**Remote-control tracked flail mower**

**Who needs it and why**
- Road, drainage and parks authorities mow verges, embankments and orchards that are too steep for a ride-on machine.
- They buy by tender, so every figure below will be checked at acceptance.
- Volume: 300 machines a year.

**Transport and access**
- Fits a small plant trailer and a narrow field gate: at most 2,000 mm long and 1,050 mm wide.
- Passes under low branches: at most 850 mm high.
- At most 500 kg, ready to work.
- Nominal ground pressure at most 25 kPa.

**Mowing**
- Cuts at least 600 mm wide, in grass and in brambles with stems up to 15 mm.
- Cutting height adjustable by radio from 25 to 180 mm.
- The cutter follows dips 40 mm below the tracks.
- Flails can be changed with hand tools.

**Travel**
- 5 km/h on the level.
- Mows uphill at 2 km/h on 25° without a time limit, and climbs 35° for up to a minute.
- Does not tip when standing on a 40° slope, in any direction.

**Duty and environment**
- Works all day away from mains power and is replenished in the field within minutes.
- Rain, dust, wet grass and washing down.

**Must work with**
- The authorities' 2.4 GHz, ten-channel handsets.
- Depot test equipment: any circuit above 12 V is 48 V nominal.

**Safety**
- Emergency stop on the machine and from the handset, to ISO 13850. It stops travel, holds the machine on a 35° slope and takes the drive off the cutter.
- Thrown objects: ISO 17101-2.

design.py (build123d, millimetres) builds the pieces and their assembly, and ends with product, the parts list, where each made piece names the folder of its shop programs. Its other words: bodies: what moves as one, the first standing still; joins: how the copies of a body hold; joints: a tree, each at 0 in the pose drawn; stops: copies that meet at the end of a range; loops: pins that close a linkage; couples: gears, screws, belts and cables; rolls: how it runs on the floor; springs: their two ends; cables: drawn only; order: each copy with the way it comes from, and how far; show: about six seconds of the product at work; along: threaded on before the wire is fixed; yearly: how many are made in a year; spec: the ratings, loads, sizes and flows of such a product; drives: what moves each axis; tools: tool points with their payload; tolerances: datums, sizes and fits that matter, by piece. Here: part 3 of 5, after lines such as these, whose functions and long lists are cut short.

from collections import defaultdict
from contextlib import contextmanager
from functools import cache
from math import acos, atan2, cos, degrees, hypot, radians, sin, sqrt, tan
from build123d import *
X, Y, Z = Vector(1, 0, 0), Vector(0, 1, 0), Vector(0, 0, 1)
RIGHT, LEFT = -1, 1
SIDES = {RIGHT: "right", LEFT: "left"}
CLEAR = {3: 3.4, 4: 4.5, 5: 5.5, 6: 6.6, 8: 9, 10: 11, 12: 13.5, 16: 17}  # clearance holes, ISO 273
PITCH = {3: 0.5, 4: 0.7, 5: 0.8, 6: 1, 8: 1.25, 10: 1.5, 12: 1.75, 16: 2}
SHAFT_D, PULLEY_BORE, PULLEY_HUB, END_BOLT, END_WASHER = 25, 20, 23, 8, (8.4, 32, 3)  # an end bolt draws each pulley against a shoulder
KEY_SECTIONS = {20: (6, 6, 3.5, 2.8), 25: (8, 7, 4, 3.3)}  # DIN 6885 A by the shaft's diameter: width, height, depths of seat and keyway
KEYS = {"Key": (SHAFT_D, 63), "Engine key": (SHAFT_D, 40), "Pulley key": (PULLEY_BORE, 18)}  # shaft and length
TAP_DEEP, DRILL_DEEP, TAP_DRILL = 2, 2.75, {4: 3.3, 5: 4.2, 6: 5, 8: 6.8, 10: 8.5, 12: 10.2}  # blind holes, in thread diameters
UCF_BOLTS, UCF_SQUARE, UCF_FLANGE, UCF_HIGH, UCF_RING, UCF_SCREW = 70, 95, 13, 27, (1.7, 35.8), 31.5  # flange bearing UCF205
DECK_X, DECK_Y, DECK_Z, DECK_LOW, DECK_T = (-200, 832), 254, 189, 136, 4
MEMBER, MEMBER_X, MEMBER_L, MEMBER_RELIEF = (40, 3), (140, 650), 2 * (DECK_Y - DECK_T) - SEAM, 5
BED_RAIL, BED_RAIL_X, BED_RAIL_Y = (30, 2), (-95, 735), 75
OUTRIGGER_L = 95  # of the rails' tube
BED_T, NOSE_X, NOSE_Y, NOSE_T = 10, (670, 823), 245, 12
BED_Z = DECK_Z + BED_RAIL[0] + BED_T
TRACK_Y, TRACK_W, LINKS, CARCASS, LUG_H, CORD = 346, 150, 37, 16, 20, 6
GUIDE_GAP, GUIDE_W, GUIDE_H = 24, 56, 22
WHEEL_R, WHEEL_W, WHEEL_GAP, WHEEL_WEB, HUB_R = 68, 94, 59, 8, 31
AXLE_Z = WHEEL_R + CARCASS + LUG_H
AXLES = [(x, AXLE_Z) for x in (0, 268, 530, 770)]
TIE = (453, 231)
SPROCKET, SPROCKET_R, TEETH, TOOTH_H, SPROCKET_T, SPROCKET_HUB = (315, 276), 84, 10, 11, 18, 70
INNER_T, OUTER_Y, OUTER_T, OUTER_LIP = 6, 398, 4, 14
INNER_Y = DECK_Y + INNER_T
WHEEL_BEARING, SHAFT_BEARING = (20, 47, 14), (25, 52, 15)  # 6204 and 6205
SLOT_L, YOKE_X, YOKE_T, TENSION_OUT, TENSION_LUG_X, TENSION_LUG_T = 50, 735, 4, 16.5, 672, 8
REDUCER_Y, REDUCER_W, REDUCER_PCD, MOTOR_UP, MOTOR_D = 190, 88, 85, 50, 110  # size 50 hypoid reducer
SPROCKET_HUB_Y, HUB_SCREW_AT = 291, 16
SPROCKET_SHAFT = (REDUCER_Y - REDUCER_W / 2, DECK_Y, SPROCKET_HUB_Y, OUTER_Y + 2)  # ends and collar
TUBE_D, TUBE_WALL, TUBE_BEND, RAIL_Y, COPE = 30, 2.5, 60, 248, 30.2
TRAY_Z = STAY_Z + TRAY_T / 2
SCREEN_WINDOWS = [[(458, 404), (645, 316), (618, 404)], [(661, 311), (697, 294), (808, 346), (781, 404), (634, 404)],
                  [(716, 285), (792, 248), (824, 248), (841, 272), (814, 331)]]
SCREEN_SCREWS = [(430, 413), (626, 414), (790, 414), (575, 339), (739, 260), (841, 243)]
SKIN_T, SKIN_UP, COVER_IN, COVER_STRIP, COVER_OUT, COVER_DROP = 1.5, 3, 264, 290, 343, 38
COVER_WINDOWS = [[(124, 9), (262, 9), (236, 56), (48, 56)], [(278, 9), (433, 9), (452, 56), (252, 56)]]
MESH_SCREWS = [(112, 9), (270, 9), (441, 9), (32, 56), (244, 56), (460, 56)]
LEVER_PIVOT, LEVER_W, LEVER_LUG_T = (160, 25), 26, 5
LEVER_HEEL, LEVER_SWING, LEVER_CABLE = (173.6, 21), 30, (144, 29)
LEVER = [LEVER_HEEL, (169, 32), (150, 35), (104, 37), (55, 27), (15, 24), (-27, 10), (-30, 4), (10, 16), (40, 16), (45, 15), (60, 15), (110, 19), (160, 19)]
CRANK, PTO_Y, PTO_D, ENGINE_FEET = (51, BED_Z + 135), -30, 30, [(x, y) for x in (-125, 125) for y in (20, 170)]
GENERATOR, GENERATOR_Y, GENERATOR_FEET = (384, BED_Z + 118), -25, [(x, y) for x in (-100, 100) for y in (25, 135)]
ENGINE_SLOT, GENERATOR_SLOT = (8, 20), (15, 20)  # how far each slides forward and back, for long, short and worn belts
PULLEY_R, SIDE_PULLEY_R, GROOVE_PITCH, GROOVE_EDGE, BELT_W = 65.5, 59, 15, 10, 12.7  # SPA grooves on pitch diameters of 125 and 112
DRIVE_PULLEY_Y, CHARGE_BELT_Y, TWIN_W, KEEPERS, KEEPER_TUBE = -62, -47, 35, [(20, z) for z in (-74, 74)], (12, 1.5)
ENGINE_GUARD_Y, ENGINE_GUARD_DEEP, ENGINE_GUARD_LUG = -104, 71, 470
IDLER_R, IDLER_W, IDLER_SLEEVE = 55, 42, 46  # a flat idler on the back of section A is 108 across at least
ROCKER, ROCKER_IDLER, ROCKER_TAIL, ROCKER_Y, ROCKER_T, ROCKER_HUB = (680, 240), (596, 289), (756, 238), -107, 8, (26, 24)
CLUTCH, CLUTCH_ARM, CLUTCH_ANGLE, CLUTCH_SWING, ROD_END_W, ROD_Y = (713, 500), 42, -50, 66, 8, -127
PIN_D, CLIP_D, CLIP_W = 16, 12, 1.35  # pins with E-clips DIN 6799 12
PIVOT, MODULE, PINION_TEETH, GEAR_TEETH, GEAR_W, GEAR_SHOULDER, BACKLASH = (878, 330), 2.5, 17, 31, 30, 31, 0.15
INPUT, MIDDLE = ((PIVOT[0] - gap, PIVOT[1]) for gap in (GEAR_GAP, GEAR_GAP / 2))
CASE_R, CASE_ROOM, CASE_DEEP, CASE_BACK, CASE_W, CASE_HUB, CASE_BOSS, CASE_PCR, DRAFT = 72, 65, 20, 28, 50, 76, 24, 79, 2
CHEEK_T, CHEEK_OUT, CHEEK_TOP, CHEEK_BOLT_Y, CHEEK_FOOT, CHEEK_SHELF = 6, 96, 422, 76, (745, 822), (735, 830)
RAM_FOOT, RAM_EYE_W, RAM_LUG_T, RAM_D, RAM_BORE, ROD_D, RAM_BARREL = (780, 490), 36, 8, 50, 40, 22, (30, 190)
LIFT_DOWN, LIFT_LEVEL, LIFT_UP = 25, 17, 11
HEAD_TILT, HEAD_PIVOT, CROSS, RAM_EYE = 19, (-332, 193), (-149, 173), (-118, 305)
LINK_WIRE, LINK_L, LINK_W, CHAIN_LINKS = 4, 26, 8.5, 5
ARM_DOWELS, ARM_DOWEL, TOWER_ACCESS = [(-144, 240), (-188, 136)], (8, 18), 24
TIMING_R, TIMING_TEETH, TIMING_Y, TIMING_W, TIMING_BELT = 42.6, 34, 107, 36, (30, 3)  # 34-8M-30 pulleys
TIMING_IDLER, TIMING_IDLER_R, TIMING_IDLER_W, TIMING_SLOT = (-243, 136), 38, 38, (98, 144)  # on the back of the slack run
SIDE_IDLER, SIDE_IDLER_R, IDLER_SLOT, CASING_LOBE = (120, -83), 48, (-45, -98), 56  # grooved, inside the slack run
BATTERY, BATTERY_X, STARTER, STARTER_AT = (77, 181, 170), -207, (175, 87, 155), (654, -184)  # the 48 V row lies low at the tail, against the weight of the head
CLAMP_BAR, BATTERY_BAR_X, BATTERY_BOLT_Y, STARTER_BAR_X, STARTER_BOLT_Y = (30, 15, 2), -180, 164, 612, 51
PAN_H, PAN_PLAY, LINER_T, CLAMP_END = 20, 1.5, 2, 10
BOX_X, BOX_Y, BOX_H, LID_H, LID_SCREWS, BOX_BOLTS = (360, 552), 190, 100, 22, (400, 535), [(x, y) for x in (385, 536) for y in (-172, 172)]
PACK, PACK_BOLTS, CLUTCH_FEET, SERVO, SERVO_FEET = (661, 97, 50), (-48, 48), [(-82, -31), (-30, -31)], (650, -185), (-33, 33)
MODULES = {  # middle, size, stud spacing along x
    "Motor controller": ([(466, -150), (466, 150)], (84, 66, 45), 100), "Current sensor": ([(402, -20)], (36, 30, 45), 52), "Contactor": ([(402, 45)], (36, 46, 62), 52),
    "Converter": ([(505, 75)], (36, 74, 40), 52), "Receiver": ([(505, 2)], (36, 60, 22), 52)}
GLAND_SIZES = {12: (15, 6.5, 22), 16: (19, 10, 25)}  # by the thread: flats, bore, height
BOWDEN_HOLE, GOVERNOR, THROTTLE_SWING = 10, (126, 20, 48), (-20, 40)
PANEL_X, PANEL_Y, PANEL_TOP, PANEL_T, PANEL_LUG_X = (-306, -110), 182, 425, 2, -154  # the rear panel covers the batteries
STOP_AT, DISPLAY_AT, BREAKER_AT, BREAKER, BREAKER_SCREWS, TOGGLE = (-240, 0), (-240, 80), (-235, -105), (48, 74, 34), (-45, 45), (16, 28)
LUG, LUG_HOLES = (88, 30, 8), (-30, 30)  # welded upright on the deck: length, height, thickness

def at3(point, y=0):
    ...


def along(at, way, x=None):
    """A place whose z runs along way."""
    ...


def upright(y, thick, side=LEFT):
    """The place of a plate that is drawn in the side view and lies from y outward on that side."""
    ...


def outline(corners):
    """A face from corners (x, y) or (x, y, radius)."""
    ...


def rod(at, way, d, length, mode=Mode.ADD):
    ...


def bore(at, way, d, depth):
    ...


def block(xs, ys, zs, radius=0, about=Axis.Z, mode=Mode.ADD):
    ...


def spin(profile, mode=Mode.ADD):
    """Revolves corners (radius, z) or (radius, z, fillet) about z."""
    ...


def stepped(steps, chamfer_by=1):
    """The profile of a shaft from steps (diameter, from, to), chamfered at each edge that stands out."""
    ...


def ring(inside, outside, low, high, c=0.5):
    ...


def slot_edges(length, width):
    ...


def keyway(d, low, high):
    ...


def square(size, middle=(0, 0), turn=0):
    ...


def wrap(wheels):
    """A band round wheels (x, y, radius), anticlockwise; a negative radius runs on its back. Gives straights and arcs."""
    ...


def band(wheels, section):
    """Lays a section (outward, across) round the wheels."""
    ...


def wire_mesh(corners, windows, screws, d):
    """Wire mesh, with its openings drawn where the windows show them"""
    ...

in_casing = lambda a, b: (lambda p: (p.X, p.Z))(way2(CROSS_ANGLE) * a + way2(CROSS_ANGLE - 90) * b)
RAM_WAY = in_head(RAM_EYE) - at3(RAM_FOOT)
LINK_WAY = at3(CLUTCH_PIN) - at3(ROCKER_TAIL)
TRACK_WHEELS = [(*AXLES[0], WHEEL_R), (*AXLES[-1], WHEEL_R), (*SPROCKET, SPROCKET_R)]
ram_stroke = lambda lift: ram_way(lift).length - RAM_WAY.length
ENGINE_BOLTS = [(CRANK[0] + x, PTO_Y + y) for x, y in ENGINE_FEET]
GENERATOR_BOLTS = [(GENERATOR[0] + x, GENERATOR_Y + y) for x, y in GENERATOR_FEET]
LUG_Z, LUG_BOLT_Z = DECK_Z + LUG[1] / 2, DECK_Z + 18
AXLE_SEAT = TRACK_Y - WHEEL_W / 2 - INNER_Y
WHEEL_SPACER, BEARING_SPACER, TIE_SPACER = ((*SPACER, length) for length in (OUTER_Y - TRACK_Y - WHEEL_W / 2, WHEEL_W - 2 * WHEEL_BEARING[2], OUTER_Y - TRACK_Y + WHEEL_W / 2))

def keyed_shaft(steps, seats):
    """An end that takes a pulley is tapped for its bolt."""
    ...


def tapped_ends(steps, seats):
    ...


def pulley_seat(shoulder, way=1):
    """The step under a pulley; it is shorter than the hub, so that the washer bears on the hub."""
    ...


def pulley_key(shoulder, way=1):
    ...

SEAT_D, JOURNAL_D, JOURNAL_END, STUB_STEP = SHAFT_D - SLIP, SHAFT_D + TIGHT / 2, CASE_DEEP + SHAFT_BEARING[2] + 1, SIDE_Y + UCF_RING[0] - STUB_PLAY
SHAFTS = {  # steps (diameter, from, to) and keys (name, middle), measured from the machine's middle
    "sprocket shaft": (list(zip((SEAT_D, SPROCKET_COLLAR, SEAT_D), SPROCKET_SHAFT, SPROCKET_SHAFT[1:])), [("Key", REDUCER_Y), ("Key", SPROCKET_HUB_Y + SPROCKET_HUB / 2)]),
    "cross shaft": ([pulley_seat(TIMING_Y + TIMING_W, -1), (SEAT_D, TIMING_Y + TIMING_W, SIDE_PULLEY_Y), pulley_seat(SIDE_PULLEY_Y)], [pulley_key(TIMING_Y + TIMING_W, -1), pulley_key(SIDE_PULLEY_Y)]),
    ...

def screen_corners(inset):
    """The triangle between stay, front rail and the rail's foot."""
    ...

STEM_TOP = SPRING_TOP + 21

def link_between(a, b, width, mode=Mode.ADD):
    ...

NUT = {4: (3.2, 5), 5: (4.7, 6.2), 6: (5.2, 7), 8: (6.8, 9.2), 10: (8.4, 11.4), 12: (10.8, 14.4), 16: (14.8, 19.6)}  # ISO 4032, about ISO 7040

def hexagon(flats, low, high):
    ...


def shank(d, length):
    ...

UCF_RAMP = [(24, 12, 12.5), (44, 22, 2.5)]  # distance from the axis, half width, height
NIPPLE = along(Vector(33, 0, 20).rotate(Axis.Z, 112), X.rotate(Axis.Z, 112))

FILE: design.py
def make_flange_housing():
    with BuildPart() as housing:
        with BuildSketch():
            RectangleRounded(UCF_SQUARE, UCF_SQUARE, 12)
        extrude(amount=UCF_FLANGE)
        fillet(housing.edges().group_by(Axis.Z)[-1], 2)
        spin([(0, UCF_FLANGE), (37, UCF_FLANGE), (34, UCF_FLANGE + 3), (33, UCF_HIGH - 3), (30, UCF_HIGH - 3), (30, UCF_HIGH), (0, UCF_HIGH)])
        for turn in (0, 90, 180, 270):  # a ramp from the boss to each side, between the bolt heads
            loft([outline([(-w, 0), (w, 0), (w, h), (-w, h)]).moved(Rot(0, 0, turn) * along((r, 0, UCF_FLANGE - 2), X, Y)) for r, w, h in UCF_RAMP])
        with Locations(NIPPLE):
            with Locations((0, 0, 14)):
                Cylinder(5.5, 20, mode=Mode.SUBTRACT)
            Cylinder(3, 22)
        spin([(0, 0), (26, 0), (26, 4), (17.1, 4), (17.1, 9.9), (20.1, 9.9), (20.1, 22.1), (17.1, 22.1), (17.1, UCF_HIGH), (0, UCF_HIGH)], Mode.SUBTRACT)
        for p in square(UCF_BOLTS):
            bore((*p, 0), Z, 12, UCF_HIGH)
    return housing.part


def make_flange_insert():
    with BuildPart() as insert:
        spin([(SHAFT_D / 2, UCF_RING[0]), (17, UCF_RING[0]), (17, 10), (20, 10), (20, 22), (17, 22), (17, UCF_RING[1]), (SHAFT_D / 2, UCF_RING[1])])
        bore((0, 0, UCF_SCREW), Y, 6, 20)
    return insert.part


def make_bearing_cap():
    with BuildPart() as cap:
        spin([(29.96, 0), (33, 0), (33, 4), (31.5, 5), (30.5, 26, 4), (0, 26), (0, 24), (28.5, 24), (29.3, 5), (29.96, 3)])
    return cap.part


def make_nipple_cap():
    with BuildPart() as cap:
        spin([(3, 0), (5, 0), (4.5, 10, 2), (0, 10), (0, 7), (3, 7)])
    return cap.part


def make_track():
    """Rubber track, drawn in the side view; two rows of lugs, two of guide horns, and a pocket for a sprocket tooth in each link."""
    half, cords = TRACK_W / 2, Wire(wrap([(x, y, r + CORD) for x, y, r in TRACK_WHEELS]))
    top = Vector(SPROCKET[0], SPROCKET[1] + SPROCKET_R + CORD)
    first = cords.param_at_point(top)
    lug = [(-10, 75), (10, 75), (9, 48), (21, 30), (21, 12), (10, 12), (8, 26), (-4, 34), (-14, 22), (-22, 28), (-11, 50)]

    def link(k):
        u = (first + k / LINKS) % 1
        out = (cords % u).cross(Z) * (1 if (cords % first).X < 0 else -1)
        return Location(Plane(cords @ u - out * CORD, x_dir=Z.cross(out), z_dir=out))

    def tapered(corners, side, low, high, shrink):
        middle = sum(c[1] for c in corners) / len(corners)
        return Solid.make_loft([Wire.make_polygon([(x * f, side * (middle + (y - middle) * g), z) for x, y in corners])
                                for z, f, g in ((low, 1, 1), (high, *shrink))], ruled=True)

    horn = [(-14, GUIDE_GAP / 2), (14, GUIDE_GAP / 2), (14, GUIDE_W / 2), (-14, GUIDE_W / 2)]
    lugs = {side: tapered([(x, min(y, half - 0.5)) for x, y in lug], side, CARCASS - 5, CARCASS + LUG_H, (0.7, 0.92)) for side in SIDES}
    horns = [tapered(horn, side, 3, -GUIDE_H, (0.45, 0.6)) for side in SIDES]
    pocket = Solid.make_box(30, GUIDE_GAP - 2, TOOTH_H + 5, Plane((-15, 1 - GUIDE_GAP / 2, -3)))
    with BuildPart() as track:
        band(TRACK_WHEELS, [(0, -half), (CARCASS - 3, -half), (CARCASS, -30), (CARCASS, -2), (CARCASS - 1.5, 0), (CARCASS, 2), (CARCASS, 30), (CARCASS - 3, half), (0, half)])
        add([lugs[side].moved(link(k + (side == LEFT) / 2)) for k in range(LINKS) for side in SIDES] + [h.moved(link(k + 0.5)) for k in range(LINKS) for h in horns], clean=False)
        floor = Solid.make_box(1000, 10, 2 * TRACK_W, Plane((-100, -10, -TRACK_W)))  # it presses the lugs flat
        add([pocket.moved(link(k)) for k in range(LINKS)] + [floor], mode=Mode.SUBTRACT, clean=False)
    return track.part


def gearmotor(side):
    """Hypoid reducer with its motor pointing forward, about the output's axis."""
    half, boss = REDUCER_W / 2, DECK_Y - REDUCER_Y
    with BuildPart() as unit:
        block((-60, 60), (-half, half), (-60, 84), 12, Axis.Y)
        for z in range(-45, 80, 18):
            block((-63, 63), (-half + 8, half - 8), (z, z + 4))
        rod((0, 0, 0), Y * side, 100, boss)
        rod((60, 0, MOTOR_UP), X, 80, 8)
        rod((68, 0, MOTOR_UP), X, MOTOR_D, 150)
        rod((218, 0, MOTOR_UP), X, 88, 29)  # brake
        block((110, 160), (-26, 26), (MOTOR_UP + 40, MOTOR_UP + 70), 4)
        bore((0, -boss, 0), Y, 40.1, 2 * boss)
        bore((0, -20.05, 0), Y, 78.2, 40.1)
        for x, z in square(REDUCER_PCD / sqrt(2)):
            bore((x, side * boss, z), -Y * side, 8, 16)
    return unit.part


def make_gearmotor_right():
    return gearmotor(RIGHT)


def make_gearmotor_left():
    return gearmotor(LEFT)


def make_gearmotor_output():
    with BuildPart() as output:
        spin(ring(SHAFT_D, 40, SPROCKET_SHAFT[0], DECK_Y))
        spin(ring(36, 78, REDUCER_Y - 20, REDUCER_Y + 20))  # crown wheel
        keyway(SHAFT_D, SPROCKET_SHAFT[0], DECK_Y)
    return output.part

def make_engine():
    """Crankcase, cylinder and starter, about the crankshaft where it leaves the case."""
    foot = BED_Z - CRANK[1]
    with BuildPart() as engine:
        block((-108, 108), (0, 190), (foot + 10, 100), 48, Axis.Y)
        block((-144, 156), (0, 190), (foot, foot + 14), 8)
        block((-108, 108), (0, 190), (20, 100), 30, Axis.Y)
        block((-48, 48), (45, 145), (100, 232))
        for z in range(112, 228, 14):
            block((-64, 64), (30, 160), (z, z + 5), 14)
        block((-60, 60), (35, 155), (232, 274), 10)
        block((-45, 55), (50, 135), (274, 304), 12, None)
        rod((58, 90, 306), -Z, 14, 60)  # injector
        rod((-112, 75, 88), Y, 76, 110)  # starter
        block((100, 135), (20, 70), (20, 90), 6)  # injection pump, governor and stop solenoid
        bore(GOVERNOR, Y, 8.1, 10)
        bore((0, 0, 0), Y, PTO_D + 0.1, 60)
        for p in KEEPERS:
            bore(at3(p), Y, 8, 16)
        with BuildSketch(Plane.XY.offset(foot)):
            for x, y in ENGINE_FEET:
                link_between((x - ENGINE_SLOT[0], y), (x + ENGINE_SLOT[1], y), CLEAR[10])
        extrude(amount=14, mode=Mode.SUBTRACT)
    return engine.part


def make_engine_shroud():
    with BuildPart() as shroud:
        rod((0, 190, 0), Y, 250, 42)
        block((-70, 70), (190, 222), (60, 236), 20, Axis.Y)
        block((-70, 70), (160, 190), (108, 236))
        rod((0, 232, 0), Y, 170, 22)
    return shroud.part


def make_engine_tank():
    with BuildPart() as tank:
        block((80, 212), (-140, 110), (150, 292), 22, None)
        block((84, 100), (20, 90), (100 - 3, 160))
        rod((150, -60, 292), Z, 56, 16)
        block((-108, 108), (0, 190), (0, 100), 30, Axis.Y, Mode.SUBTRACT)
    return tank.part


def make_engine_filter():
    with BuildPart() as air:
        with Locations((135, 170, 0)):
            add(Solid.revolve(Plane.XZ * outline([(0, 170), (44, 170, 6), (44, 272), (25, 277), (25, 292), (48, 294), (48, 314, 10), (0, 320)]), 360, Axis.Z))
        rod((60, 135, 252), X, 30, 70)
    return air.part


def make_engine_silencer():
    with BuildPart() as silencer:
        with Locations(along((-150, -72, 195), X)):
            add(Solid.revolve(Plane.XZ * outline([(0, 0), (56, 0, 12), (56, 215, 12), (0, 215)]), 360, Axis.Z))
        rod((0, 35, 250), -Y, 30, 115)
        rod((-150, -72, 180), -X, 28, 30)
    return silencer.part


ENGINE_PULLEY_Y, ENGINE_HUB, GENERATOR_PULLEY_Y = CHARGE_BELT_Y + GROOVE_EDGE, 48, GENERATOR_Y - 2
SHAFTS["crankshaft"] = [(PTO_D, -PTO_Y - 60, -ENGINE_PULLEY_Y), (SEAT_D, -ENGINE_PULLEY_Y, ENGINE_HUB - 1 - ENGINE_PULLEY_Y)], [("Engine key", ENGINE_HUB / 2 - ENGINE_PULLEY_Y)]
SHAFTS["generator shaft"] = [(SHAFT_D, -GENERATOR_Y - 60, -GENERATOR_PULLEY_Y), pulley_seat(-GENERATOR_PULLEY_Y)], [pulley_key(-GENERATOR_PULLEY_Y)]


def make_crankshaft():
    return keyed_shaft(*SHAFTS["crankshaft"])


def make_generator():
    foot = BED_Z - GENERATOR[1]
    with BuildPart() as generator:
        rod((0, 0, 0), Y, 148, 158)
        for y in range(14, 150, 14):
            rod((0, y, 0), Y, 160, 6)
        block((-50, 50), (10, 150), (foot, -50))
        block((-126, 131), (10, 150), (foot, foot + 10), 6)
        block((-88, -55), (5, 153), (-20, 45), 3)  # rectifier and regulator
        bore((0, 0, 0), Y, SHAFT_D + 0.1, 60)
        with BuildSketch(Plane.XY.offset(foot)):
            for x, y in GENERATOR_FEET:
                link_between((x - GENERATOR_SLOT[0], y), (x + GENERATOR_SLOT[1], y), CLEAR[8])
        extrude(amount=10, mode=Mode.SUBTRACT)
    return generator.part


def make_generator_shaft():
    return keyed_shaft(*SHAFTS["generator shaft"])


GROOVE_FLANK = tan(radians(18))
TWIN_GROOVES = [GROOVE_EDGE, GROOVE_EDGE + GROOVE_PITCH]
ENGINE_GROOVES = [GROOVE_EDGE] + [ENGINE_PULLEY_Y - DRIVE_PULLEY_Y + z for z in TWIN_GROOVES]


def pulley_bore(d, hub, wide):
    """The end bolt and its washer lie in a recess beyond the hub."""
    bore((0, 0, 0), Z, d, wide)
    keyway(d, 0, wide)
    bore((0, 0, hub), Z, END_WASHER[1] + 4, wide)


def grooved_rim(r, grooves):
    (near, far), top, low = (grooves[0] - GROOVE_EDGE, grooves[-1] + GROOVE_EDGE), BELT_W / 2, BELT_W / 2 - 14 * GROOVE_FLANK
    spin([(0, near), (r, near), *(p for z in grooves for p in ((r, z - top), (r - 14, z - low), (r - 14, z + low), (r, z + top))), (r, far), (0, far)])


def make_pulley(r, grooves, d, hub):
    with BuildPart() as pulley:
        grooved_rim(r, grooves)
        rod((0, 0, 0), Z, 2 * d, hub)
        pulley_bore(d, hub, grooves[-1] + GROOVE_EDGE)
    return pulley.part


def make_v_belt(wheels, high):
    low = BELT_W / 2 - high * GROOVE_FLANK
    with BuildPart() as belt:
        band(wheels, [(0, -BELT_W / 2), (0, BELT_W / 2), (-high, low), (-high, -low)])
    return belt.part


DRIVE_BELT = [(*INPUT, PULLEY_R), (*CRANK, PULLEY_R), (*ROCKER_IDLER, -IDLER_R)]  # all idlers bear on the slack run
CHARGE_BELT = [(*CRANK, PULLEY_R), (*GENERATOR, PULLEY_R)]
ROTOR_BELT = [(*in_casing(*SIDE_IDLER), SIDE_IDLER_R), (0, 0, SIDE_PULLEY_R), (*CROSS, SIDE_PULLEY_R)]
TIMING_WHEELS = [(*CROSS, TIMING_R), (*HEAD_PIVOT, TIMING_R), (*TIMING_IDLER, -TIMING_IDLER_R - TIMING_BELT[1])]


def make_timing_pulley(flange):
    """The one on the gearbox has no flanges: the slack belt slides onto it from the side."""
    with BuildPart() as pulley:
        rod((0, 0, 0), Z, 2 * TIMING_R, TIMING_W)
        with Locations((0, 0, TIMING_W / 2)), PolarLocations(TIMING_R - 0.8, TIMING_TEETH):
            Cylinder(2.6, TIMING_W, mode=Mode.SUBTRACT)
        for z in (0, TIMING_W - 2) if flange else ():
            rod((0, 0, z), Z, 2 * (TIMING_R + flange), 2)
        pulley_bore(PULLEY_BORE, PULLEY_HUB, TIMING_W)
    return pulley.part


def make_timing_belt():
    wide, thick = TIMING_BELT
    with BuildPart() as belt:
        band(TIMING_WHEELS, [(0, -wide / 2), (thick, -wide / 2), (thick, wide / 2), (0, wide / 2)])
    return belt.part


def make_idler_sleeve():
    with BuildPart() as sleeve:
        spin([(5.1, 0), (8.5, 0), (8.5, 8), (11, 8), (11, IDLER_SLEEVE - 8), (8.5, IDLER_SLEEVE - 8), (8.5, IDLER_SLEEVE), (5.1, IDLER_SLEEVE)])
    return sleeve.part


def idler_bore():
    spin([(0, 0), (8.6, 0), (8.6, 7.9), (11.05, 7.9), (11.05, IDLER_SLEEVE - 7.9), (8.6, IDLER_SLEEVE - 7.9), (8.6, IDLER_SLEEVE), (0, IDLER_SLEEVE)], Mode.SUBTRACT)


def make_idler_roller(r, wide):
    with BuildPart() as roller:
        rod((0, 0, (IDLER_SLEEVE - wide) / 2), Z, 2 * r, wide)
        idler_bore()
    return roller.part


def make_idler_pulley():
    with BuildPart() as pulley:
        grooved_rim(SIDE_IDLER_R, [(IDLER_SLEEVE - TWIN_W) / 2 + z for z in TWIN_GROOVES])
        idler_bore()
    return pulley.part


def make_clutch_actuator():
    """Worm gearmotor about its shaft, with its face on y = 0."""
    foot = TRAY_Z - CLUTCH[1]
    with BuildPart() as unit:
        rod((0, 0, 0), Y, 50, 30)
        block((-94, 12), (-40, 30), (foot, foot + 4), 4)
        block((-40, 0), (0, 30), (foot + 4, 24))
        rod((-98, 8, 4), X, 50, 60)
        bore((0, 0, 0), Y, 16.1, 20)
        for x, y in CLUTCH_FEET:
            bore((x, y, foot), Z, CLEAR[8], 4)
    return unit.part


def make_clutch_shaft():
    with BuildPart() as shaft:
        with BuildSketch():
            Circle(6)
            Rectangle(14, 9, mode=Mode.INTERSECT)
        extrude(amount=ROCKER_T - 0.5)
        rod((0, 0, 0), -Z, 16, 23)
        bore((0, 0, ROCKER_T), -Z, 6, 16)
    return shaft.part


LINK_ROD = LINK_WAY.length - STEM_TOP + 9  # it is screwed 9 into the stem


def make_link_rod():
    """About its eye, with the rod along -z."""
    with BuildPart() as link:
        shank(6, LINK_ROD)
        rod((0, -ROD_END_W / 2, 0), Y, 19, ROD_END_W)
        rod((0, 0, -8), -Z, 8, 22)
        bore((0, -ROD_END_W / 2, 0), Y, 8, ROD_END_W)
    return link.part


PISTON = (74, 94)
RAM_PORTS, FITTING_AT, FERRULE_Y = (RAM_BARREL[0] + 11, RAM_BARREL[1] - 16), 35, 85  # both on the barrel's left
PORT_D, PORT_PITCH, PORT_DEEP = 13.16, 25.4 / 19, 12  # G1/4, ISO 228
OIL_WAY, RAM_RELIEF = 6, 30  # each port opens into a relief in the cap or the gland, beyond the piston's travel


def make_ram_barrel():
    with BuildPart() as barrel:
        spin(stepped([(RAM_D, RAM_BARREL[0], RAM_BARREL[1] - 12), (RAM_D + 4, RAM_BARREL[1] - 12, RAM_BARREL[1])], 2))
        rod((0, -RAM_EYE_W / 2, 0), Y, 32, RAM_EYE_W)
        block((-12, 12), (-RAM_EYE_W / 2 + 2, RAM_EYE_W / 2 - 2), (0, RAM_BARREL[0]))
        for z in RAM_PORTS:
            rod((0, 0, z), Y, 20, FITTING_AT)
            bore((0, FITTING_AT, z), -Y, PORT_D, PORT_DEEP)
            bore((0, 0, z), Y, OIL_WAY, FITTING_AT)
        bore((0, 0, RAM_PORTS[0] - 4), Z, RAM_RELIEF, RAM_PORTS[1] - RAM_PORTS[0] + 8)
        bore((0, -RAM_EYE_W / 2, 0), Y, PIN_D, RAM_EYE_W)
        low, high = PISTON[0] + ram_stroke(LIFT_UP), PISTON[1] + ram_stroke(-LIFT_DOWN)
        bore((0, 0, low), Z, RAM_BORE, high - low)
        bore((0, 0, high), Z, ROD_D + 0.1, RAM_BARREL[1])
    return barrel.part


def make_hose_fitting():
    """A straight adapter on a port, its union nut and the hose's ferrule."""
    with BuildPart() as fitting:
        shank(PORT_D, PORT_DEEP - 1)
        hexagon(19, 0, 8)
        rod((0, 0, 8), Z, 12, 4)
        hexagon(14, 12, 22)
        spin(stepped([(14, 22, FERRULE_Y - FITTING_AT)]))
        bore((0, 0, -PORT_DEEP), Z, OIL_WAY, FERRULE_Y)
    return fitting.part


def make_ram_rod():
    with BuildPart() as ram:
        rod((0, 0, PISTON[0]), Z, RAM_BORE - 0.1, PISTON[1] - PISTON[0])
        rod((0, 0, PISTON[1]), Z, ROD_D, RAM_WAY.length - PISTON[1])
        rod((0, -RAM_EYE_W / 2, RAM_WAY.length), Y, 38, RAM_EYE_W)
        bore((0, -RAM_EYE_W / 2, RAM_WAY.length), Y, PIN_D, RAM_EYE_W)
    return ram.part


def make_power_pack():
    high = PACK[2]
    with BuildPart() as pack:
        block((-58, 58), (-20, 20), (0, 6), 5)
        block((-34, 34), (-35, 35), (0, 2 * high - 8), 3, Axis.Y)  # manifold
        rod((0, -35, high), -Y, 80, 118)  # motor
        rod((0, 35, high), Y, 88, 93)  # tank
        rod((0, 100, high), Z, 24, 54)
        for y in (-17, 17):
            rod((34, y, high), X, 16, 22)  # G1/4 ports
            rod((-15, y, 2 * high - 8), Z, 26, 22)  # coils for up and down
        rod((16, 0, 2 * high - 8), Z, 26, 22)  # coil for float
        for x in PACK_BOLTS:
            bore((x, 0, 0), Z, CLEAR[8], 6)
    return pack.part


def make_servo():
    with BuildPart() as servo:
        block((-27, 27), (-14, 14), (0, 48), 2, Axis.Y)
        block((-39, 39), (-14, 14), (0, 3), 3)
        bore((12, -14, 32), Y, 8.1, 10)
        for x in SERVO_FEET:
            bore((x, 0, 0), Z, CLEAR[4], 3)
    return servo.part


def make_servo_arm():
    with BuildPart() as arm:
        with BuildSketch():
            link_between((0, 0), (0, 28), 12)
        extrude(amount=3)
        rod((0, 0, 0), -Z, 8, 12)
    return arm.part


def make_battery(size, posts):
    with BuildPart() as battery:
        block((-size[0] / 2, size[0] / 2), (-size[1] / 2, size[1] / 2), (0, size[2]), 3, None)
        for x, y in posts:
            rod((x, y, size[2]), Z, 12, POST_H)
            bore((x, y, size[2] + POST_H), -Z, 5, POST_DEEP)
    return battery.part


def make_terminal_fuse():
    """A cube fuse on a bar, which lies on the battery's post."""
    with BuildPart() as fuse:
        block((-FUSE_AT - 10, 10), (-10, 10), (0, FUSE_BAR), 3)
        block((-FUSE_AT - 10, -FUSE_AT + 10), (-10, 10), (1 - POST_H, FUSE_H), 3)
        bore((0, 0, 0), Z, CLEAR[5], FUSE_BAR)
    return fuse.part


def make_liner(length, width):
    """Foam round the wall of a pan; the batteries squeeze it by a quarter."""
    x, y = length / 2 + PAN_PLAY, width / 2 + PAN_PLAY
    with BuildPart() as liner:
        block((-x, x), (-y, y), (5, PAN_H), LINER_T)
        block((LINER_T - x, x - LINER_T), (LINER_T - y, y - LINER_T), (5, PAN_H), mode=Mode.SUBTRACT)
    return liner.part


def make_lid_gasket():
    """3 thick, it is squeezed to 2 by the box's rim."""
    with BuildPart() as gasket:
        block(BOX_X, (-BOX_Y, BOX_Y), (-3, 0), 1)
        block((BOX_X[0] + 8, BOX_X[1] - 8), (8 - BOX_Y, BOX_Y - 8), (-3, 0), mode=Mode.SUBTRACT)
    return gasket.part


FUSE_AT, FUSE_H, FUSE_BAR, POST_H, POST_DEEP = 23, 12, 2, 8, 12
BATTERY_POSTS, STARTER_POSTS = [(-22, y) for y in (-72, 72)], [(x, 30) for x in (-74, 74)]


def make_module(title):
    _, (x, y, z), apart = MODULES[title]
    with BuildPart() as module:
        block((-x / 2, x / 2), (-y / 2, y / 2), (0, z - 8), 2)
        block((-apart / 2 - 5, apart / 2 + 5), (-y / 2, y / 2), (0, 3), 2)
        for rib in range(-2, 3):
            block((-x / 2 + 3, x / 2 - 3), (rib * y / 5.5 - 1.5, rib * y / 5.5 + 1.5), (z - 8, z))
        for way in (-1, 1):
            bore((way * apart / 2, 0, 0), Z, CLEAR[4], 3)
    return module.part


def make_breaker():
    """It hangs under its panel, with the toggle through it."""
    x, y, deep = BREAKER
    with BuildPart() as breaker:
        block((-x / 2, x / 2), (-y / 2, y / 2), (-deep, 0), 4)
        block((-12, 12), (BREAKER_SCREWS[0] - 7, BREAKER_SCREWS[1] + 7), (-3, 0), 6)
        block((-TOGGLE[0] / 2, TOGGLE[0] / 2), (-TOGGLE[1] / 2, TOGGLE[1] / 2), (0, 14), 2)
        for at in BREAKER_SCREWS:
            bore((0, at, 0), -Z, CLEAR[5], 3)
    return breaker.part


def make_grommet(hole):
    r = hole / 2
    with BuildPart() as grommet:
        spin([(r - 2.5, -2), (r + 2, -2), (r + 2, 0), (r, 0), (r, SKIN_T), (r + 0.9, SKIN_T), (r - 0.5, SKIN_T + 2), (r - 2.5, SKIN_T + 2)])
    return grommet.part


def make_stop_button():
    with BuildPart() as button:
        spin([(0, -40), (10, -40), (10, -16), (11, -16), (11, 0), (15, 0), (15, 10), (10, 10), (10, 16), (20, 17), (20, 24, 4), (0, 28)])
    return button.part


def make_display():
    with BuildPart() as display:
        spin([(0, -36), (10, -36), (10, -16), (11, -16), (11, 0), (15, 0), (15, 11, 2), (0, 11)])
    return display.part


def make_key_switch():
    with BuildPart() as switch:
        spin([(0, -22), (5, -22), (5, -12), (6, -12), (6, 0), (7.5, 0), (7, 4), (0, 4)])
        block((-7, 7), (-1.5, 1.5), (4, 26), 1.4, Axis.X)
    return switch.part


def make_aerial():
    with BuildPart() as aerial:
        shank(6, 8)
        spin([(0, 0), (6, 0), (6, 14), (2, 26), (2, 140), (0, 140)])
    return aerial.part


def make_hand_lever():
    s, h = LEVER_PIVOT
    with BuildPart() as lever:
        extrude(outline([(*p, 2) if p[1] != TUBE_D / 2 and p != LEVER_HEEL else p for p in LEVER]), LEVER_W / 2, both=True)
        extrude(outline([(s + 20, 10), (s + 20, h + 20), (s - 4, h + 20), (s - 10, h + 10), (s - 60, h + 12), (s - 100, 10)]), LEVER_LUG_T / 2 + 0.3, both=True, mode=Mode.SUBTRACT)
        bore((s, h, -LEVER_W), Z, 6.2, 2 * LEVER_W)
    return lever.part


def make_chain():
    """Long-link chain about its bolt: the first link lies on the lip, the others hang plumb."""
    path = Wire(slot_edges(LINK_L + LINK_WIRE, LINK_W + LINK_WIRE))
    link = Solid.sweep(Face(Wire.make_circle(LINK_WIRE / 2, Plane(path @ 0, z_dir=path % 0))), path).moved(along((0, 0, -LINK_L / 2), X, Z))
    first = Rot(0, -HEAD_TILT, 0) * Pos(LINK_WIRE / 2, 0, 3)
    hook = (first * Pos(0, 0, LINK_WIRE / 2 - LINK_L - LINK_WIRE / 2)).position + Z * 0.1
    with BuildPart() as chain:
        add(link.moved(first))
        for i in range(1, CHAIN_LINKS):
            add(link.moved(Pos(hook - Z * (LINK_L + 0.3) * (i - 1) - Z * 0.4) * Rot(0, 0, (70, 150, 55, 140)[i - 1])), clean=False)
    return chain.part


def make_screen_mesh():
    return wire_mesh(screen_corners(3), SCREEN_WINDOWS, SCREEN_SCREWS, CLEAR[5])


def make_cover_mesh():
    return wire_mesh([(108, 3.5), (445, 3.5), (467, 61.5), (14, 61.5)], COVER_WINDOWS, MESH_SCREWS, CLEAR[4])


# ---------------------------------------------------------------- Materials and finishes

TEAL, GREY, RED, BLACK, GOLD, ZINC = "#129aa4 paint", "#464a52 paint", "#e23b2c paint", "#141416 paint", "brass", "zinc steel"
S235, S355, DC01, C45, IRON = "mild steel S235", "structural steel S355", "steel DC01", "steel C45", "cast iron"
both = lambda *names: [f"{name} {word}" for name in names for word in SIDES.values()]
MADE = {name: (material, finish) for material, finish, names in (
    (S235, TEAL, ["Deck", "Cross member", "Bed rail", "Outrigger", "Engine bed", "Inner tension lug", "Starter pan", "Battery pan", "Panel lug"]),
    (S355, TEAL, ["Nose plate", "Inner plate"]),
    (S235, GREY, [*both("Outer plate", "Side plate"), "Outer tension lug", "Side rail", "Stay", "High hoop", "Low hoop", "Cross tube", "Cage foot", "Tab", "Lever lug",
                  "Tray", "Screen", "Shell", "Shell beam", "Shaft sleeve", "Bearing stand", "Pillar", "Rear panel"]),
    (S355, GREY, ["Skid plate", "Runner"]),
    (DC01, RED, [*both("Front cover", "Rear cover"), "Hood"]),
    (DC01, BLACK, ["Control box", "Control lid", "Casing band", "Casing face", "Pulley cowl", "Engine guard"]),
    (S235, BLACK, ["Tower", "Belt hood", "Chain lip", "Guard plate", "Guard bar", "Guard post", "Rocker", "Rocker hub", "Cowl stud", "Battery bar", "Starter bar", "Belt keeper"]),
    (S355, BLACK, ["Cheek", "Cheek foot", "Cheek shelf", "Saddle", "Saddle lug", "Tower cap", "Tower lug", "Tension yoke",
                   "Lift arm", "Sprocket", "Sprocket hub", "Rotor tube", "Rotor end", "Flail lug", "Idle stub", "Drive stub", "Balance weight", "Rocker stud"]),
    (IRON, BLACK, ["Track wheel", "Gearbox half"]),
    (C45, ZINC, ["Axle", "Swivel", "Spring stem"]),
    (C45, GOLD, ["Ram pin"]),
    (S355, ZINC, ["Wheel spacer", "Bearing spacer", "Tie spacer", "Idler spacer", "Clutch crank"]),
    (C45, "steel", ["Sprocket shaft", "Cross shaft", "Flail bush"]),
    ("alloy steel 42CrMo4", "steel", ["Input shaft", "Gear", "Output shaft"]),
    ("spring steel", ZINC, ["Clutch spring"]),
    ("phosphor bronze", "phosphor bronze", ["Lift bush"]),
    ("wear steel 450 HB", BLACK, ["Flail blade"]),
    ("FR4", "green plastic", ["Interlock board"]),
    (S235, BLACK, ["Tower web"])) for name in names}
PIECES = {name: {"folder": name.lower().replace(" ", "_"), "material": material, "finish": finish} for name, (material, finish) in MADE.items()}


def thread(d, start, end, male=False, pitch=None):
    return {"male": male, "d": d, "pitch": pitch or PITCH[d], "from": list(start), "to": list(end)}


def end_threads(title):
    return [thread(END_BOLT, (0, 0, end), (0, 0, end - way * TAP_DEEP * END_BOLT)) for end, way in tapped_ends(*SHAFTS[title])]


def buy(name, bought, finish=None, grams=None, threads=None, **more):
    PIECES[name] = {key: value for key, value in dict(bought=bought, finish=finish, grams=grams, threads=threads, **more).items() if value}
    return name


ENGINE = "air-cooled diesel engine 192F, 8.8 kW at 3600 rpm, 12 V electric start, stop solenoid, oil switch and shielded silencer"
GEARMOTOR = "brushless gear motor 48 V 1 kW from 1500 to 3600 rpm, with Hall sensors and spring brake, size 50 hypoid reducer 20:1"
UCF, RAM = "flange bearing UCF205", "double-acting hydraulic cylinder 40/22, 160 bar, with straight G1/4 fittings"
ALTERNATOR = "permanent-magnet generator 48 V 4 kW with rectifier and regulator, 55 V, which holds the batteries' charge to 6 A by a current sensor"
ACTUATOR, THROTTLE = "worm gear motor 12 V 20 W 15 N m with reversing relays, limit switches and a contact for the released end", "servo 12 V 3 N m"
for name, finish, grams in (("Engine", "aluminium", 45000), ("Engine shroud", BLACK, 2500), ("Fuel tank", BLACK, 1800), ("Air filter", "black plastic", 900),
                            ("Silencer", "blackened steel", 2300), ("Governor lever", ZINC, 15)):
    buy(name, ENGINE, finish, grams, [thread(8, (x, 0, z), (x, 16, z)) for x, z in KEEPERS] * (name == "Engine"))
buy("Crankshaft", ENGINE, "steel", 480, end_threads("crankshaft"))
for side, word in SIDES.items():
    boss = side * (DECK_Y - REDUCER_Y)
    buy(f"Gearmotor {word}", GEARMOTOR, BLACK, 15500, [thread(8, (x, boss, z), (x, boss - side * 16, z)) for x, z in square(REDUCER_PCD / sqrt(2))])
buy("Gearmotor output", GEARMOTOR, "steel", 1700)
buy("Generator", ALTERNATOR, "aluminium", 17500), buy("Generator shaft", ALTERNATOR, "steel", 360, end_threads("generator shaft"))
buy("Bearing housing", UCF, "#35583c paint", 620), buy("Bearing insert", UCF, "steel", 180, [thread(6, (0, 17, UCF_SCREW), (0, SHAFT_D / 2, UCF_SCREW))])
buy("Bearing cap", "end cap for UCF205", "black plastic", 20, material="PP"), buy("Nipple cap", "grease nipple cap", "#22c46e plastic", 1, material="TPE")
buy("Track", "rubber track 150 x 57 x 37 with steel cords and core bars", "black rubber", 14000, material="rubber NR")
for part, grams in (("inner", 36), ("outer", 70)):
    buy(f"Wheel bearing {part}", "sealed ball bearing 6204-2RS C3", "steel", grams), buy(f"Shaft bearing {part}", "BEARING 6205")
for name, (d, length) in KEYS.items():
    wide, high, _, _ = KEY_SECTIONS[d]
    buy(name, f"parallel key DIN 6885 A {wide} x {high} x {length}", "steel", round(wide * high * length / 135))
buy("Dowel", "ISO2338 5x20"), buy("Arm dowel", "ISO2338 {}x{}".format(*ARM_DOWEL)), buy("E-clip", "DIN6799 12"), buy("End washer", "washer 8.4 x 32 x 3, 300 HV", ZINC, 18)
buy("Shaft seal", "radial shaft seal 25 x 40 x 7 NBR", "black rubber", 9, material="rubber NBR"), buy("Seal cap", "end cover 40 x 7 NBR", "black rubber", 9, material="rubber NBR")
for name, bought, finish in (("Breather plug", "breather M10 with baffle and splash cap", "#e8641c paint"), ("Level plug", "oil plug M10 with sealing ring", "#e8641c paint"),
                             ("Drain plug", "magnetic oil plug M10 with sealing ring", ZINC)):
    buy(name, bought, finish, 20, [thread(10, (0, 0, 0), (0, 0, -10), True)])
PULLEYS = {"Engine pulley": (PULLEY_R, ENGINE_GROOVES, SHAFT_D, ENGINE_HUB, 4300), "Input pulley": (PULLEY_R, TWIN_GROOVES, PULLEY_BORE, PULLEY_HUB, 2400),
           "Generator pulley": (PULLEY_R, [GENERATOR_PULLEY_Y - CHARGE_BELT_Y], PULLEY_BORE, PULLEY_HUB, 1400), "Side pulley": (SIDE_PULLEY_R, TWIN_GROOVES, PULLEY_BORE, PULLEY_HUB, 1900)}
for name, (r, grooves, d, _, grams) in PULLEYS.items():
    buy(name, f"V-belt pulley SPA {2 * r - 6:.0f}, {len(grooves)} grooves, bore {d} with keyway", "blackened steel", grams)
buy("Timing pulley", "toothed pulley 34-8M-30 with flanges, bore 20 with keyway", "blackened steel", 1300)
buy("Plain timing pulley", "toothed pulley 34-8M-30 without flanges, bore 20 with keyway", "blackened steel", 1250)
for name, bought, grams in (("Drive belt", "aramid clutch V-belt A 1830, made to run over a back idler", 200), ("Charge belt", "V-belt SPA 1057", 125),
                            ("Rotor belt", "cogged V-belt XPA 850", 95), ("Timing belt", "toothed belt 656-8M-30", 110)):
    buy(name, bought, "black rubber", grams, material="rubber CR")
for sleeve, wheel, kind, grams in (("Idler sleeve", "Idler roller", "flat belt idler 110 x 42", 650), ("Timing idler sleeve", "Timing idler", "flat belt idler 76 x 38", 420),
                                   ("Side idler sleeve", "Side idler", "V-belt idler SPA 90, 2 grooves,", 1000)):
    buy(sleeve, f"{kind} on sealed ball bearings", "steel", 70), buy(wheel, f"{kind} on sealed ball bearings", BLACK, grams)
buy("Clutch actuator", ACTUATOR, BLACK, 1100), buy("Clutch shaft", ACTUATOR, "steel", 35, [thread(6, (0, 0, ROCKER_T - 0.5), (0, 0, ROCKER_T - 16))])
buy("Link rod", "tie rod M6 with rod end, bore 8", ZINC, 45, [thread(6, (0, 0, 40 - LINK_ROD), (0, 0, -LINK_ROD), True)])
buy("Shoulder screw", "shoulder screw ISO 7379 8 x 10, M6", GOLD, 10, [thread(6, (0, 0, 0), (0, 0, -9.5), True)])
buy("Ram barrel", RAM, BLACK, 1800, [thread(PORT_D, (0, FITTING_AT, z), (0, FITTING_AT - PORT_DEEP, z), pitch=PORT_PITCH) for z in RAM_PORTS])
buy("Ram rod", RAM, "chrome", 900), buy("Hose fitting", RAM, GOLD, 50, [thread(PORT_D, (0, 0, 0), (0, 0, 1 - PORT_DEEP), True, PORT_PITCH)])
buy("Power pack", "hydraulic power pack 48 V 800 W, 100 bar, with 12 V start relay and valves for up, down and float, relief valve, flow controls 0.8 l/min, pilot checks and 0.5 l tank",
    BLACK, 7300)
buy("Throttle servo", THROTTLE, "black plastic", 160), buy("Servo arm", THROTTLE, "aluminium", 10)
for name, bought, grams, high, posts in (("Battery", "sealed lead battery 12 V 20 Ah", 6200, BATTERY[2] + POST_H, BATTERY_POSTS),
                                         ("Starter battery", "sealed lead starter battery 12 V 20 Ah, 320 A cold cranking", 6300, STARTER[2] + POST_H, STARTER_POSTS)):
    buy(name, bought, "black plastic", grams, [thread(5, (*p, high), (*p, high - POST_DEEP)) for p in posts])
for name, grams in (("Battery liner", 5), ("Starter liner", 2)):
    buy(name, "self-adhesive EPDM foam strip 15 x 2", "black rubber", grams, material="foam")
for name, bought, finish, grams in (("Motor controller", "brushless motor controller 48 V 50 A with field weakening and brake output", "aluminium", 450),
                                    ("Contactor", "DC contactor 48 V 200 A, coil 12 V", "black plastic", 350), ("Current sensor", "battery current sensor 200 A", "black plastic", 90),
                                    ("Breaker", "sealed DC circuit breaker and isolator 48 V 125 A", "black plastic", 200),
                                    ("Converter", "DC converter 48 V to 13.8 V, limited to 8 A, fused", "aluminium", 200),
                                    ("Receiver", "radio receiver 2.4 GHz, 10 channels, 5 V, with a 12 V servo rail", "black plastic", 50)):
    buy(name, bought, finish, grams)
for d in GLAND_SIZES:
    buy(f"Gland M{d}", f"GLAND M{d}", "black plastic"), buy(f"Gland nut M{d}", f"gland lock nut M{d} x 1.5", "black plastic", 1, [thread(d, (0, 0, 0), (0, 0, 4), pitch=1.5)])
buy("Small grommet", "rubber grommet 10 x 5", "black rubber", 1, material="rubber EPDM"), buy("Stud", "STUD M4x12")
buy("Thick washer", "washer DIN 7349 8.4 x 21 x 4", GOLD, 9), buy("Clinch nut M4", "CLINCH M4"), buy("Clinch nut M6", "CLINCH M6"), buy("Standoff", "STANDOFF M3x8")
buy("Weld nut", "weld nut DIN 929 M8", GREY, 6, [thread(8, (0, 0, 0), (0, 0, 6.5))], material=S235)
buy("Main fuse", "battery terminal fuse 58 V 150 A", "red plastic", 45), buy("Board fuse", "battery terminal fuse 58 V 15 A", "red plastic", 45)
buy("Lid gasket", "self-adhesive EPDM foam strip 8 x 3", "black rubber", 5, material="foam")
for name, bought, finish, grams, d, pitch, deep in (("Stop button", "emergency stop button 22 mm, 2 NC, 10 A", "red plastic", 60, 22, 1.5, 16), ("Display", "panel voltmeter 22 mm, 48 V, with fused leads", "black plastic", 25, 22, 1.5, 16),
                                                    ("Key switch", "key switch 12 mm, 12 V 10 A", "black plastic", 20, 12, 1, 12), ("Aerial", "aerial 2.4 GHz with M6 stud", "black plastic", 20, 6, 1, 8)):
    buy(name, bought, finish, grams, [thread(d, (0, 0, 0), (0, 0, -deep), True, pitch)])
for d, pitch in ((22, 1.5), (12, 1)):
    buy(f"Panel nut M{d}", f"panel nut M{d} x {pitch}", ZINC, d / 8, [thread(d, (0, 0, 0), (0, 0, 4), pitch=pitch)])
buy("Hand lever", "decompression hand lever with cable nipple", "#d8281e paint", 160, material="aluminium A380")
buy("Chain", "long-link chain 4 x 26, 5 links, zinc plated", "chrome", 37)
buy("Screen mesh", "steel wire mesh, cut to shape", BLACK, 220), buy("Cover mesh", "steel wire mesh, cut to shape", GREY, 90)


# ---------------------------------------------------------------- Where each copy sits, in the order of assembly

PLACES, BODIES, JOINS, JOINTS, COUPLES, ORDER = defaultdict(list), {"chassis": []}, [], [], [], []
BENCH, BODY = [ORDER], ["chassis"]
STANDARDS = {"Hex bolt": "ISO4017", "Button screw": "ISO7380", "Set screw": "ISO4026", "Threaded rod": "ROD", "Lock nut": "ISO10511", "Nut": "ISO4032", "Washer": "ISO7089"}
xyz = lambda v: [round(c, 4) + 0 for c in Vector(v)]
axis_of = lambda place, axis=Z: (place * Pos(axis)).position - place.position


def copy(name, place=Location(), body=None):
    PLACES[name].append(place)
    BODIES.setdefault(body or BODY[-1], []).append(f"{name}-{len(PLACES[name])}")
    return f"{name}-{len(PLACES[name])}"


def put(copies, *moves):
    """A step of the assembly; the moves lead from the copies' place outward."""
    way = {"path": [xyz(m) for m in moves]} if len(moves) > 1 else {"from": xyz(moves[0].normalized()), "travel": round(moves[0].length, 1)} if moves else {}
    BENCH[-1].append({"put": list(copies), **way})
    return copies


def fit(name, place, *moves, body=None, **joins):
    """Puts one copy in; weld=, press= and so on name what it is joined to."""
    new, = put([copy(name, place, body)], *moves)
    JOINS.extend([new, other, kind] for kind, others in joins.items() for other in ([others] if isinstance(others, str) else others))
    return new


def wind(name, place):
    """Belts and tracks are endless: they are laid over their wheels with the tensioner slack"""
    BENCH[-1].append({"put": [copy(name, place)], "in_place": "wound"})
    return BENCH[-1][-1]["put"][0]


@contextmanager
def group(name, *moves, body=None):
    """What is built aside and then goes in as one."""
    BENCH.append([]), BODY.append(body or BODY[-1])
    yield
    ORDER.append({"group": name, "steps": BENCH.pop()}), BODY.pop()
    put([f"@{name}"], *moves)


def hinge(name, on, at, axis=Y, **more):
    JOINTS.append({"name": name, "type": "hinge", "on": on, "moves": name, "at": xyz(at), "axis": xyz(axis), **more})
    return name


def follows(follower, driver, between, **how):
    COUPLES.append({"follows": follower, "drive": driver, "between": between, **how})


def screws(kind, d, length, places, body=None, singly=False):
    """Screws that go in side by side, each along its own axis. Those with neither serrations nor a locking nut go in with thread locker."""
    name = f"{kind} M{d}x{length}"
    if kind == "Flange bolt":
        buy(name, f"serrated hexagon flange bolt DIN 6921 M{d}x{length}, class 10.9", GOLD, round(0.0062 * d * d * (length + 2.4 * d)), [thread(d, (0, 0, 0), (0, 0, -length), True)])
    else:
        buy(name, f"{STANDARDS[kind]} M{d}x{length}", "blackened steel" if kind == "Set screw" or d == 12 else GOLD)
    return in_line(name, places, length + (40 if kind == "Set screw" else 2), body, singly)


def in_line(name, places, travel, body=None, singly=False):
    steps = defaultdict(list)
    for i, place in enumerate(places):
        steps[tuple(xyz(axis_of(place))), singly and i].append(copy(name, place, body))
    return [new for (way, _), copies in steps.items() for new in put(copies, Vector(way) * travel)]


def nuts(d, places, kind="Lock nut", travel=None, singly=False):
    if kind == "Flange nut":
        buy(f"{kind} M{d}", f"serrated flange nut DIN 6923 M{d}", GOLD, round(0.013 * d ** 3), [thread(d, (0, 0, 0), (0, 0, d))])
    else:
        buy(f"{kind} M{d}", f"{STANDARDS[kind]} M{d}", ZINC if d == 16 else GOLD)
    return in_line(f"{kind} M{d}", places, travel or 2 * d, singly=singly)


def bolted(d, length, places, grip=None, kind="Flange bolt", nut="Lock nut", singly=False):
    """Bolts into tapped holes, or through a grip with a nut behind it. Gives the copies that go on last."""
    heads = screws(kind, d, length, places, singly=singly)
    return nuts(d, [place * along((0, 0, -grip), -Z) for place in places], nut, length - grip + 2, True) if grip else heads


def reached(copies, move, further=0):
    """These come to their hole from the side, round what stands in the way."""
    for step in BENCH[-1]:
        if step.get("put", [None])[0] in copies:
            step["path"] = [xyz(Vector(step.pop("from")) * (step.pop("travel") + further)), xyz(move)]


def keys(shaft, title, body):
    for key, z in SHAFTS[title][1]:
        d, _ = KEYS[key]
        fit(key, shaft * along((d / 2 - KEY_SECTIONS[d][2], 0, z), X, Z), axis_of(shaft, X) * 10, body=body)


def pulley(name, place, body, aside=None, hub=PULLEY_HUB):
    """It goes on to its shoulder over its key, and the end bolt, set with thread locker, draws it tight; aside is the way in, where something faces the shaft's end."""
    moves = lambda travel: [axis_of(place) * travel, *[aside] * bool(aside)]
    new = fit(name, place, *moves(hub + 2), body=body)
    fit("End washer", place * Pos(0, 0, hub), *moves(16), body=body)
    bolt = screws("Flange bolt", END_BOLT, 16, [place * Pos(0, 0, hub + END_WASHER[2])], body)
    if aside:
        reached(bolt, aside, 10)
    return new


def flange_bearing(place, body, turn=0, way=None):
    """Gives the seats of its four bolts."""
    put([copy("Bearing housing", place * Rot(0, 0, turn)), copy("Bearing insert", place, body)], way or axis_of(place) * 90)
    return [place * Rot(0, 0, turn) * Pos(*p, UCF_FLANGE) for p in square(UCF_BOLTS)]


def lock_insert(place, body):
    screws("Set screw", 6, 6, [place * along((0, SEAT_D / 2 + 6, UCF_SCREW), Y)], body)


def bearing(name, place, way, inner_body, outer_body):
    return put([copy(f"{name} inner", place, inner_body), copy(f"{name} outer", place, outer_body)], way)


def idler(name, sleeve, wheel, place, on):
    hinge(name, on, place.position)
    return put([copy(sleeve, place), copy(wheel, place, name)], axis_of(place) * 50)[1]


def pinned(pin, place):
    fit("E-clip", place * Pos(0, 0, next(low for d, low, _ in pin if d == CLIP_D) + 0.025), axis_of(place, -X) * 22)


def hold_down(name, studs, top, under, length):
    """A bar across batteries, drawn down by nuts on two threaded rods."""
    a, b = (Vector(*p, top + CLAMP_BAR[1] / 2) for p in studs)
    screws("Threaded rod", 6, length, [Pos(*p, (top + CLAMP_BAR[1] + under + length) / 2) for p in studs])
    nuts(6, [along((*p, under), -Z) for p in studs], travel=32, singly=True)
    fit(name, along((a + b) / 2, b - a), Z * 120)
    nuts(6, [Pos(*p, top + CLAMP_BAR[1]) for p in studs], singly=True)

def terminals(battery, size, posts, fuse=None, turn=0):
    """A screw in each post; a fuse lies under the last. Gives the top of the fuse."""
    seats = [battery * Pos(*p, size[2] + POST_H) for p in posts]
    if fuse:
        fit(fuse, seats[-1] * Rot(0, 0, turn), Z * 30)
    screws("Button screw", 5, 10, seats[:-1] + [seats[-1] * Pos(0, 0, FUSE_BAR * bool(fuse))])
    return (seats[-1] * Rot(0, 0, turn) * Pos(-FUSE_AT, 0, FUSE_H)).position


# Chassis, welded
deck = fit("Deck", Location())
members = [fit("Cross member", along((x, 0, DECK_Z - DECK_T - MEMBER[0] / 2), -Y), -Z * 60, weld=deck) for x in MEMBER_X]
fit("Nose plate", Pos(0, 0, DECK_Z - DECK_T - NOSE_T), -Z * 60, weld=[deck, members[-1]])
rails = [fit("Bed rail", along((sum(BED_RAIL_X) / 2, side * BED_RAIL_Y, DECK_Z + BED_RAIL[0] / 2), X), Z * 40, weld=deck) for side in SIDES]
fit("Engine bed", Pos(0, 0, BED_Z - BED_T), Z * 40, weld=rails)
starter_pan = fit("Starter pan", Pos(*STARTER_AT, DECK_Z), Z * 40, weld=deck)
outriggers = [fit("Outrigger", along((DECK_X[0] - OUTRIGGER_L / 2, side * BED_RAIL_Y, DECK_Z - BED_RAIL[0] / 2), X), -X * 20, weld=deck) for side in SIDES]
battery_tray = fit("Battery pan", Pos(BATTERY_X, 0, DECK_Z), Z * 40, weld=[deck, *outriggers])
for x, y, side in [(PANEL_LUG_X, PANEL_Y - PANEL_T, side) for side in SIDES] + [(ENGINE_GUARD_LUG, -ENGINE_GUARD_Y, RIGHT)]:
    fit("Panel lug", Pos(x, 0, LUG_Z) * upright(y - LUG[2], LUG[2], side), Z * 50, weld=deck)
lug_place = lambda y, out: along((TENSION_LUG_X, y, AXLE_Z), X, out)
for side in SIDES:
    plate = fit("Inner plate", upright(DECK_Y, INNER_T, side), Y * side * 40, weld=deck)
    fit("Inner tension lug", lug_place(side * DECK_Y, -Y * side), -Z * 60, weld=plate)

# Engine and generator
crank, generator = along(at3(CRANK), -Y), along(at3(GENERATOR), -Y)
hinge("crankshaft", "chassis", crank.position), hinge("generator", "chassis", generator.position)
governor = along(at3(CRANK, PTO_Y - 2) + GOVERNOR, -Y)
put([*(copy(name, Pos(at3(CRANK, PTO_Y))) for name in ("Engine", "Engine shroud", "Fuel tank", "Air filter", "Silencer")), copy("Crankshaft", crank, "crankshaft"),
     copy("Governor lever", governor, hinge("governor", "chassis", governor.position, range=list(THROTTLE_SWING)))], Z * 260)
bolted(10, 25, [Pos(*p, BED_Z + 14) for p in ENGINE_BOLTS], singly=True)
put([copy("Generator", Pos(at3(GENERATOR, GENERATOR_Y))), copy("Generator shaft", generator, "generator")], Z * 30, X * 20, Z * 460)
bolted(8, 20, [Pos(*p, BED_Z + 10) for p in GENERATOR_BOLTS])
keys(crank, "crankshaft", "crankshaft"), keys(generator, "generator shaft", "generator")
engine_pulley = pulley("Engine pulley", crank * Pos(0, 0, -ENGINE_PULLEY_Y), "crankshaft", hub=ENGINE_HUB)
generator_pulley = pulley("Generator pulley", generator * Pos(0, 0, -GENERATOR_PULLEY_Y), "generator", Z * 200)
follows("generator", "crankshaft", [generator_pulley, engine_pulley], belt=wind("Charge belt", along((0, CHARGE_BELT_Y, 0), -Y)))


def tensioner(name, y, out):
    """The screw pushes the front axle forward; a nut on each side of the lug locks it."""
    place, leg = along((AXLES[-1][0], y, AXLE_Z), out), YOKE_X + YOKE_T
    on_screw = lambda x, way: along(Vector(x, y, AXLE_Z) + out * TENSION_OUT, way, Z)
    with group(name, out * 45):
        fit("Tension yoke", place)
        screws("Hex bolt", 10, 90, [on_screw(leg, X)])
        for x, way, travel in ((YOKE_X, -X, 90), (TENSION_LUG_X + TENSION_LUG_T + NUT[10][0], -X, 50), (TENSION_LUG_X, -X, 30)):
            nuts(10, [on_screw(x, way)], "Nut", travel)


def axle_nuts(y, out):
    seats = [along(at3(p, y) + out * YOKE_T * (p == AXLES[-1]), out) for p in (*AXLES, TIE)]
    nuts(16, seats, "Washer", 32)
    nuts(16, [seat * Pos(0, 0, 3) for seat in seats], travel=30)


# Track units
for side, word in SIDES.items():
    out, drive = Y * side, hinge(f"{word} sprocket", "chassis", at3(SPROCKET, side * TRACK_Y))
    shaft = along(at3(SPROCKET), out, Z)
    put([copy(f"Gearmotor {word}", Pos(at3(SPROCKET, side * REDUCER_Y))), copy("Gearmotor output", shaft, drive)], Z * 140, X * 40, Z * 200)
    bolted(8, 20, [along(at3(p, side * INNER_Y), out) for p in square(REDUCER_PCD / sqrt(2), SPROCKET)])
    with group(f"{word} sprocket shaft", out * 130, body=drive):
        fit("Sprocket shaft", shaft)
        keys(shaft, "sprocket shaft", drive)
    with group(f"{word} sprocket", out * 115, body=drive):
        hub = fit("Sprocket hub", shaft * Pos(0, 0, SPROCKET_HUB_Y))
        sprocket = fit("Sprocket", shaft * Pos(0, 0, TRACK_Y - SPROCKET_T / 2), out * 40, weld=hub)
    _, key_high, key_deep, _ = KEY_SECTIONS[SHAFT_D]
    screws("Set screw", 8, 10, [shaft * along((SHAFT_D / 2 - key_deep + key_high + 10, 0, SPROCKET_HUB_Y + HUB_SCREW_AT), X)], drive)
    in_line("Axle", [along(at3(p, side * INNER_Y), out) for p in (*AXLES, TIE)], 40)
    tensioner(f"{word} inner tensioner", side * DECK_Y, -out)
    axle_nuts(side * DECK_Y, -out)
    wheels = {}
    for i, p in enumerate(AXLES, 1):
        middle, body = along(at3(p, side * TRACK_Y), out), hinge(f"{word} wheel {i}", "chassis", at3(p, side * TRACK_Y))
        with group(body, out * 145):
            wheels[body] = fit("Track wheel", middle, body=body)
            for end in (out, -out):
                if end == -out:
                    fit("Bearing spacer", middle * Pos(0, 0, -BEARING_SPACER[2] / 2), end * 90)
                _, outer = bearing("Wheel bearing", along(middle.position + end * (WHEEL_W / 2 - WHEEL_BEARING[2]), end), end * 20, "chassis", body)
                JOINS.append([outer, wheels[body], "press"])
    in_line("Wheel spacer", [along(at3(p, side * (TRACK_Y + WHEEL_W / 2)), out) for p in AXLES], 50)
    fit("Tie spacer", along(at3(TIE, side * (INNER_Y + AXLE_SEAT)), out), out * 145)
    track = wind("Track", along((0, side * TRACK_Y, 0), -Y))
    for body, wheel in wheels.items():
        follows(body, drive, [wheel, sprocket], belt=track)
    seat = along(at3(SPROCKET, side * OUTER_Y), -out)
    with group(f"{word} outer plate", out * 60):
        plate = fit(f"Outer plate {word}", Location())
        fit("Outer tension lug", lug_place(side * (OUTER_Y + OUTER_T), out), out * 30, weld=plate)
        feet = flange_bearing(seat, drive)
        screws("Flange bolt", 8, 35, [foot * along((0, 0, -UCF_FLANGE - OUTER_T), -Z) for foot in feet])
        in_line("Thick washer", feet, 22)
        nuts(8, [foot * Pos(0, 0, 4) for foot in feet])
    lock_insert(seat, drive)
    tensioner(f"{word} outer tensioner", side * (OUTER_Y + OUTER_T), out)
    axle_nuts(side * (OUTER_Y + OUTER_T), out)

# Front gearbox with its cheeks, the lift arms and the clutch rocker
hinge("head", "chassis", at3(PIVOT), -Y, range=[-LIFT_DOWN, LIFT_UP])
case = {side: along(at3(PIVOT), Y * side) for side in SIDES}
shafts = {"gear": along(at3(MIDDLE), Y), "input shaft": along(at3(INPUT), -Y), "output shaft": along(at3(PIVOT), Y)}
gears, arms, stud = {}, {}, along(at3(ROCKER, -CASE_W - CHEEK_T), -Y)
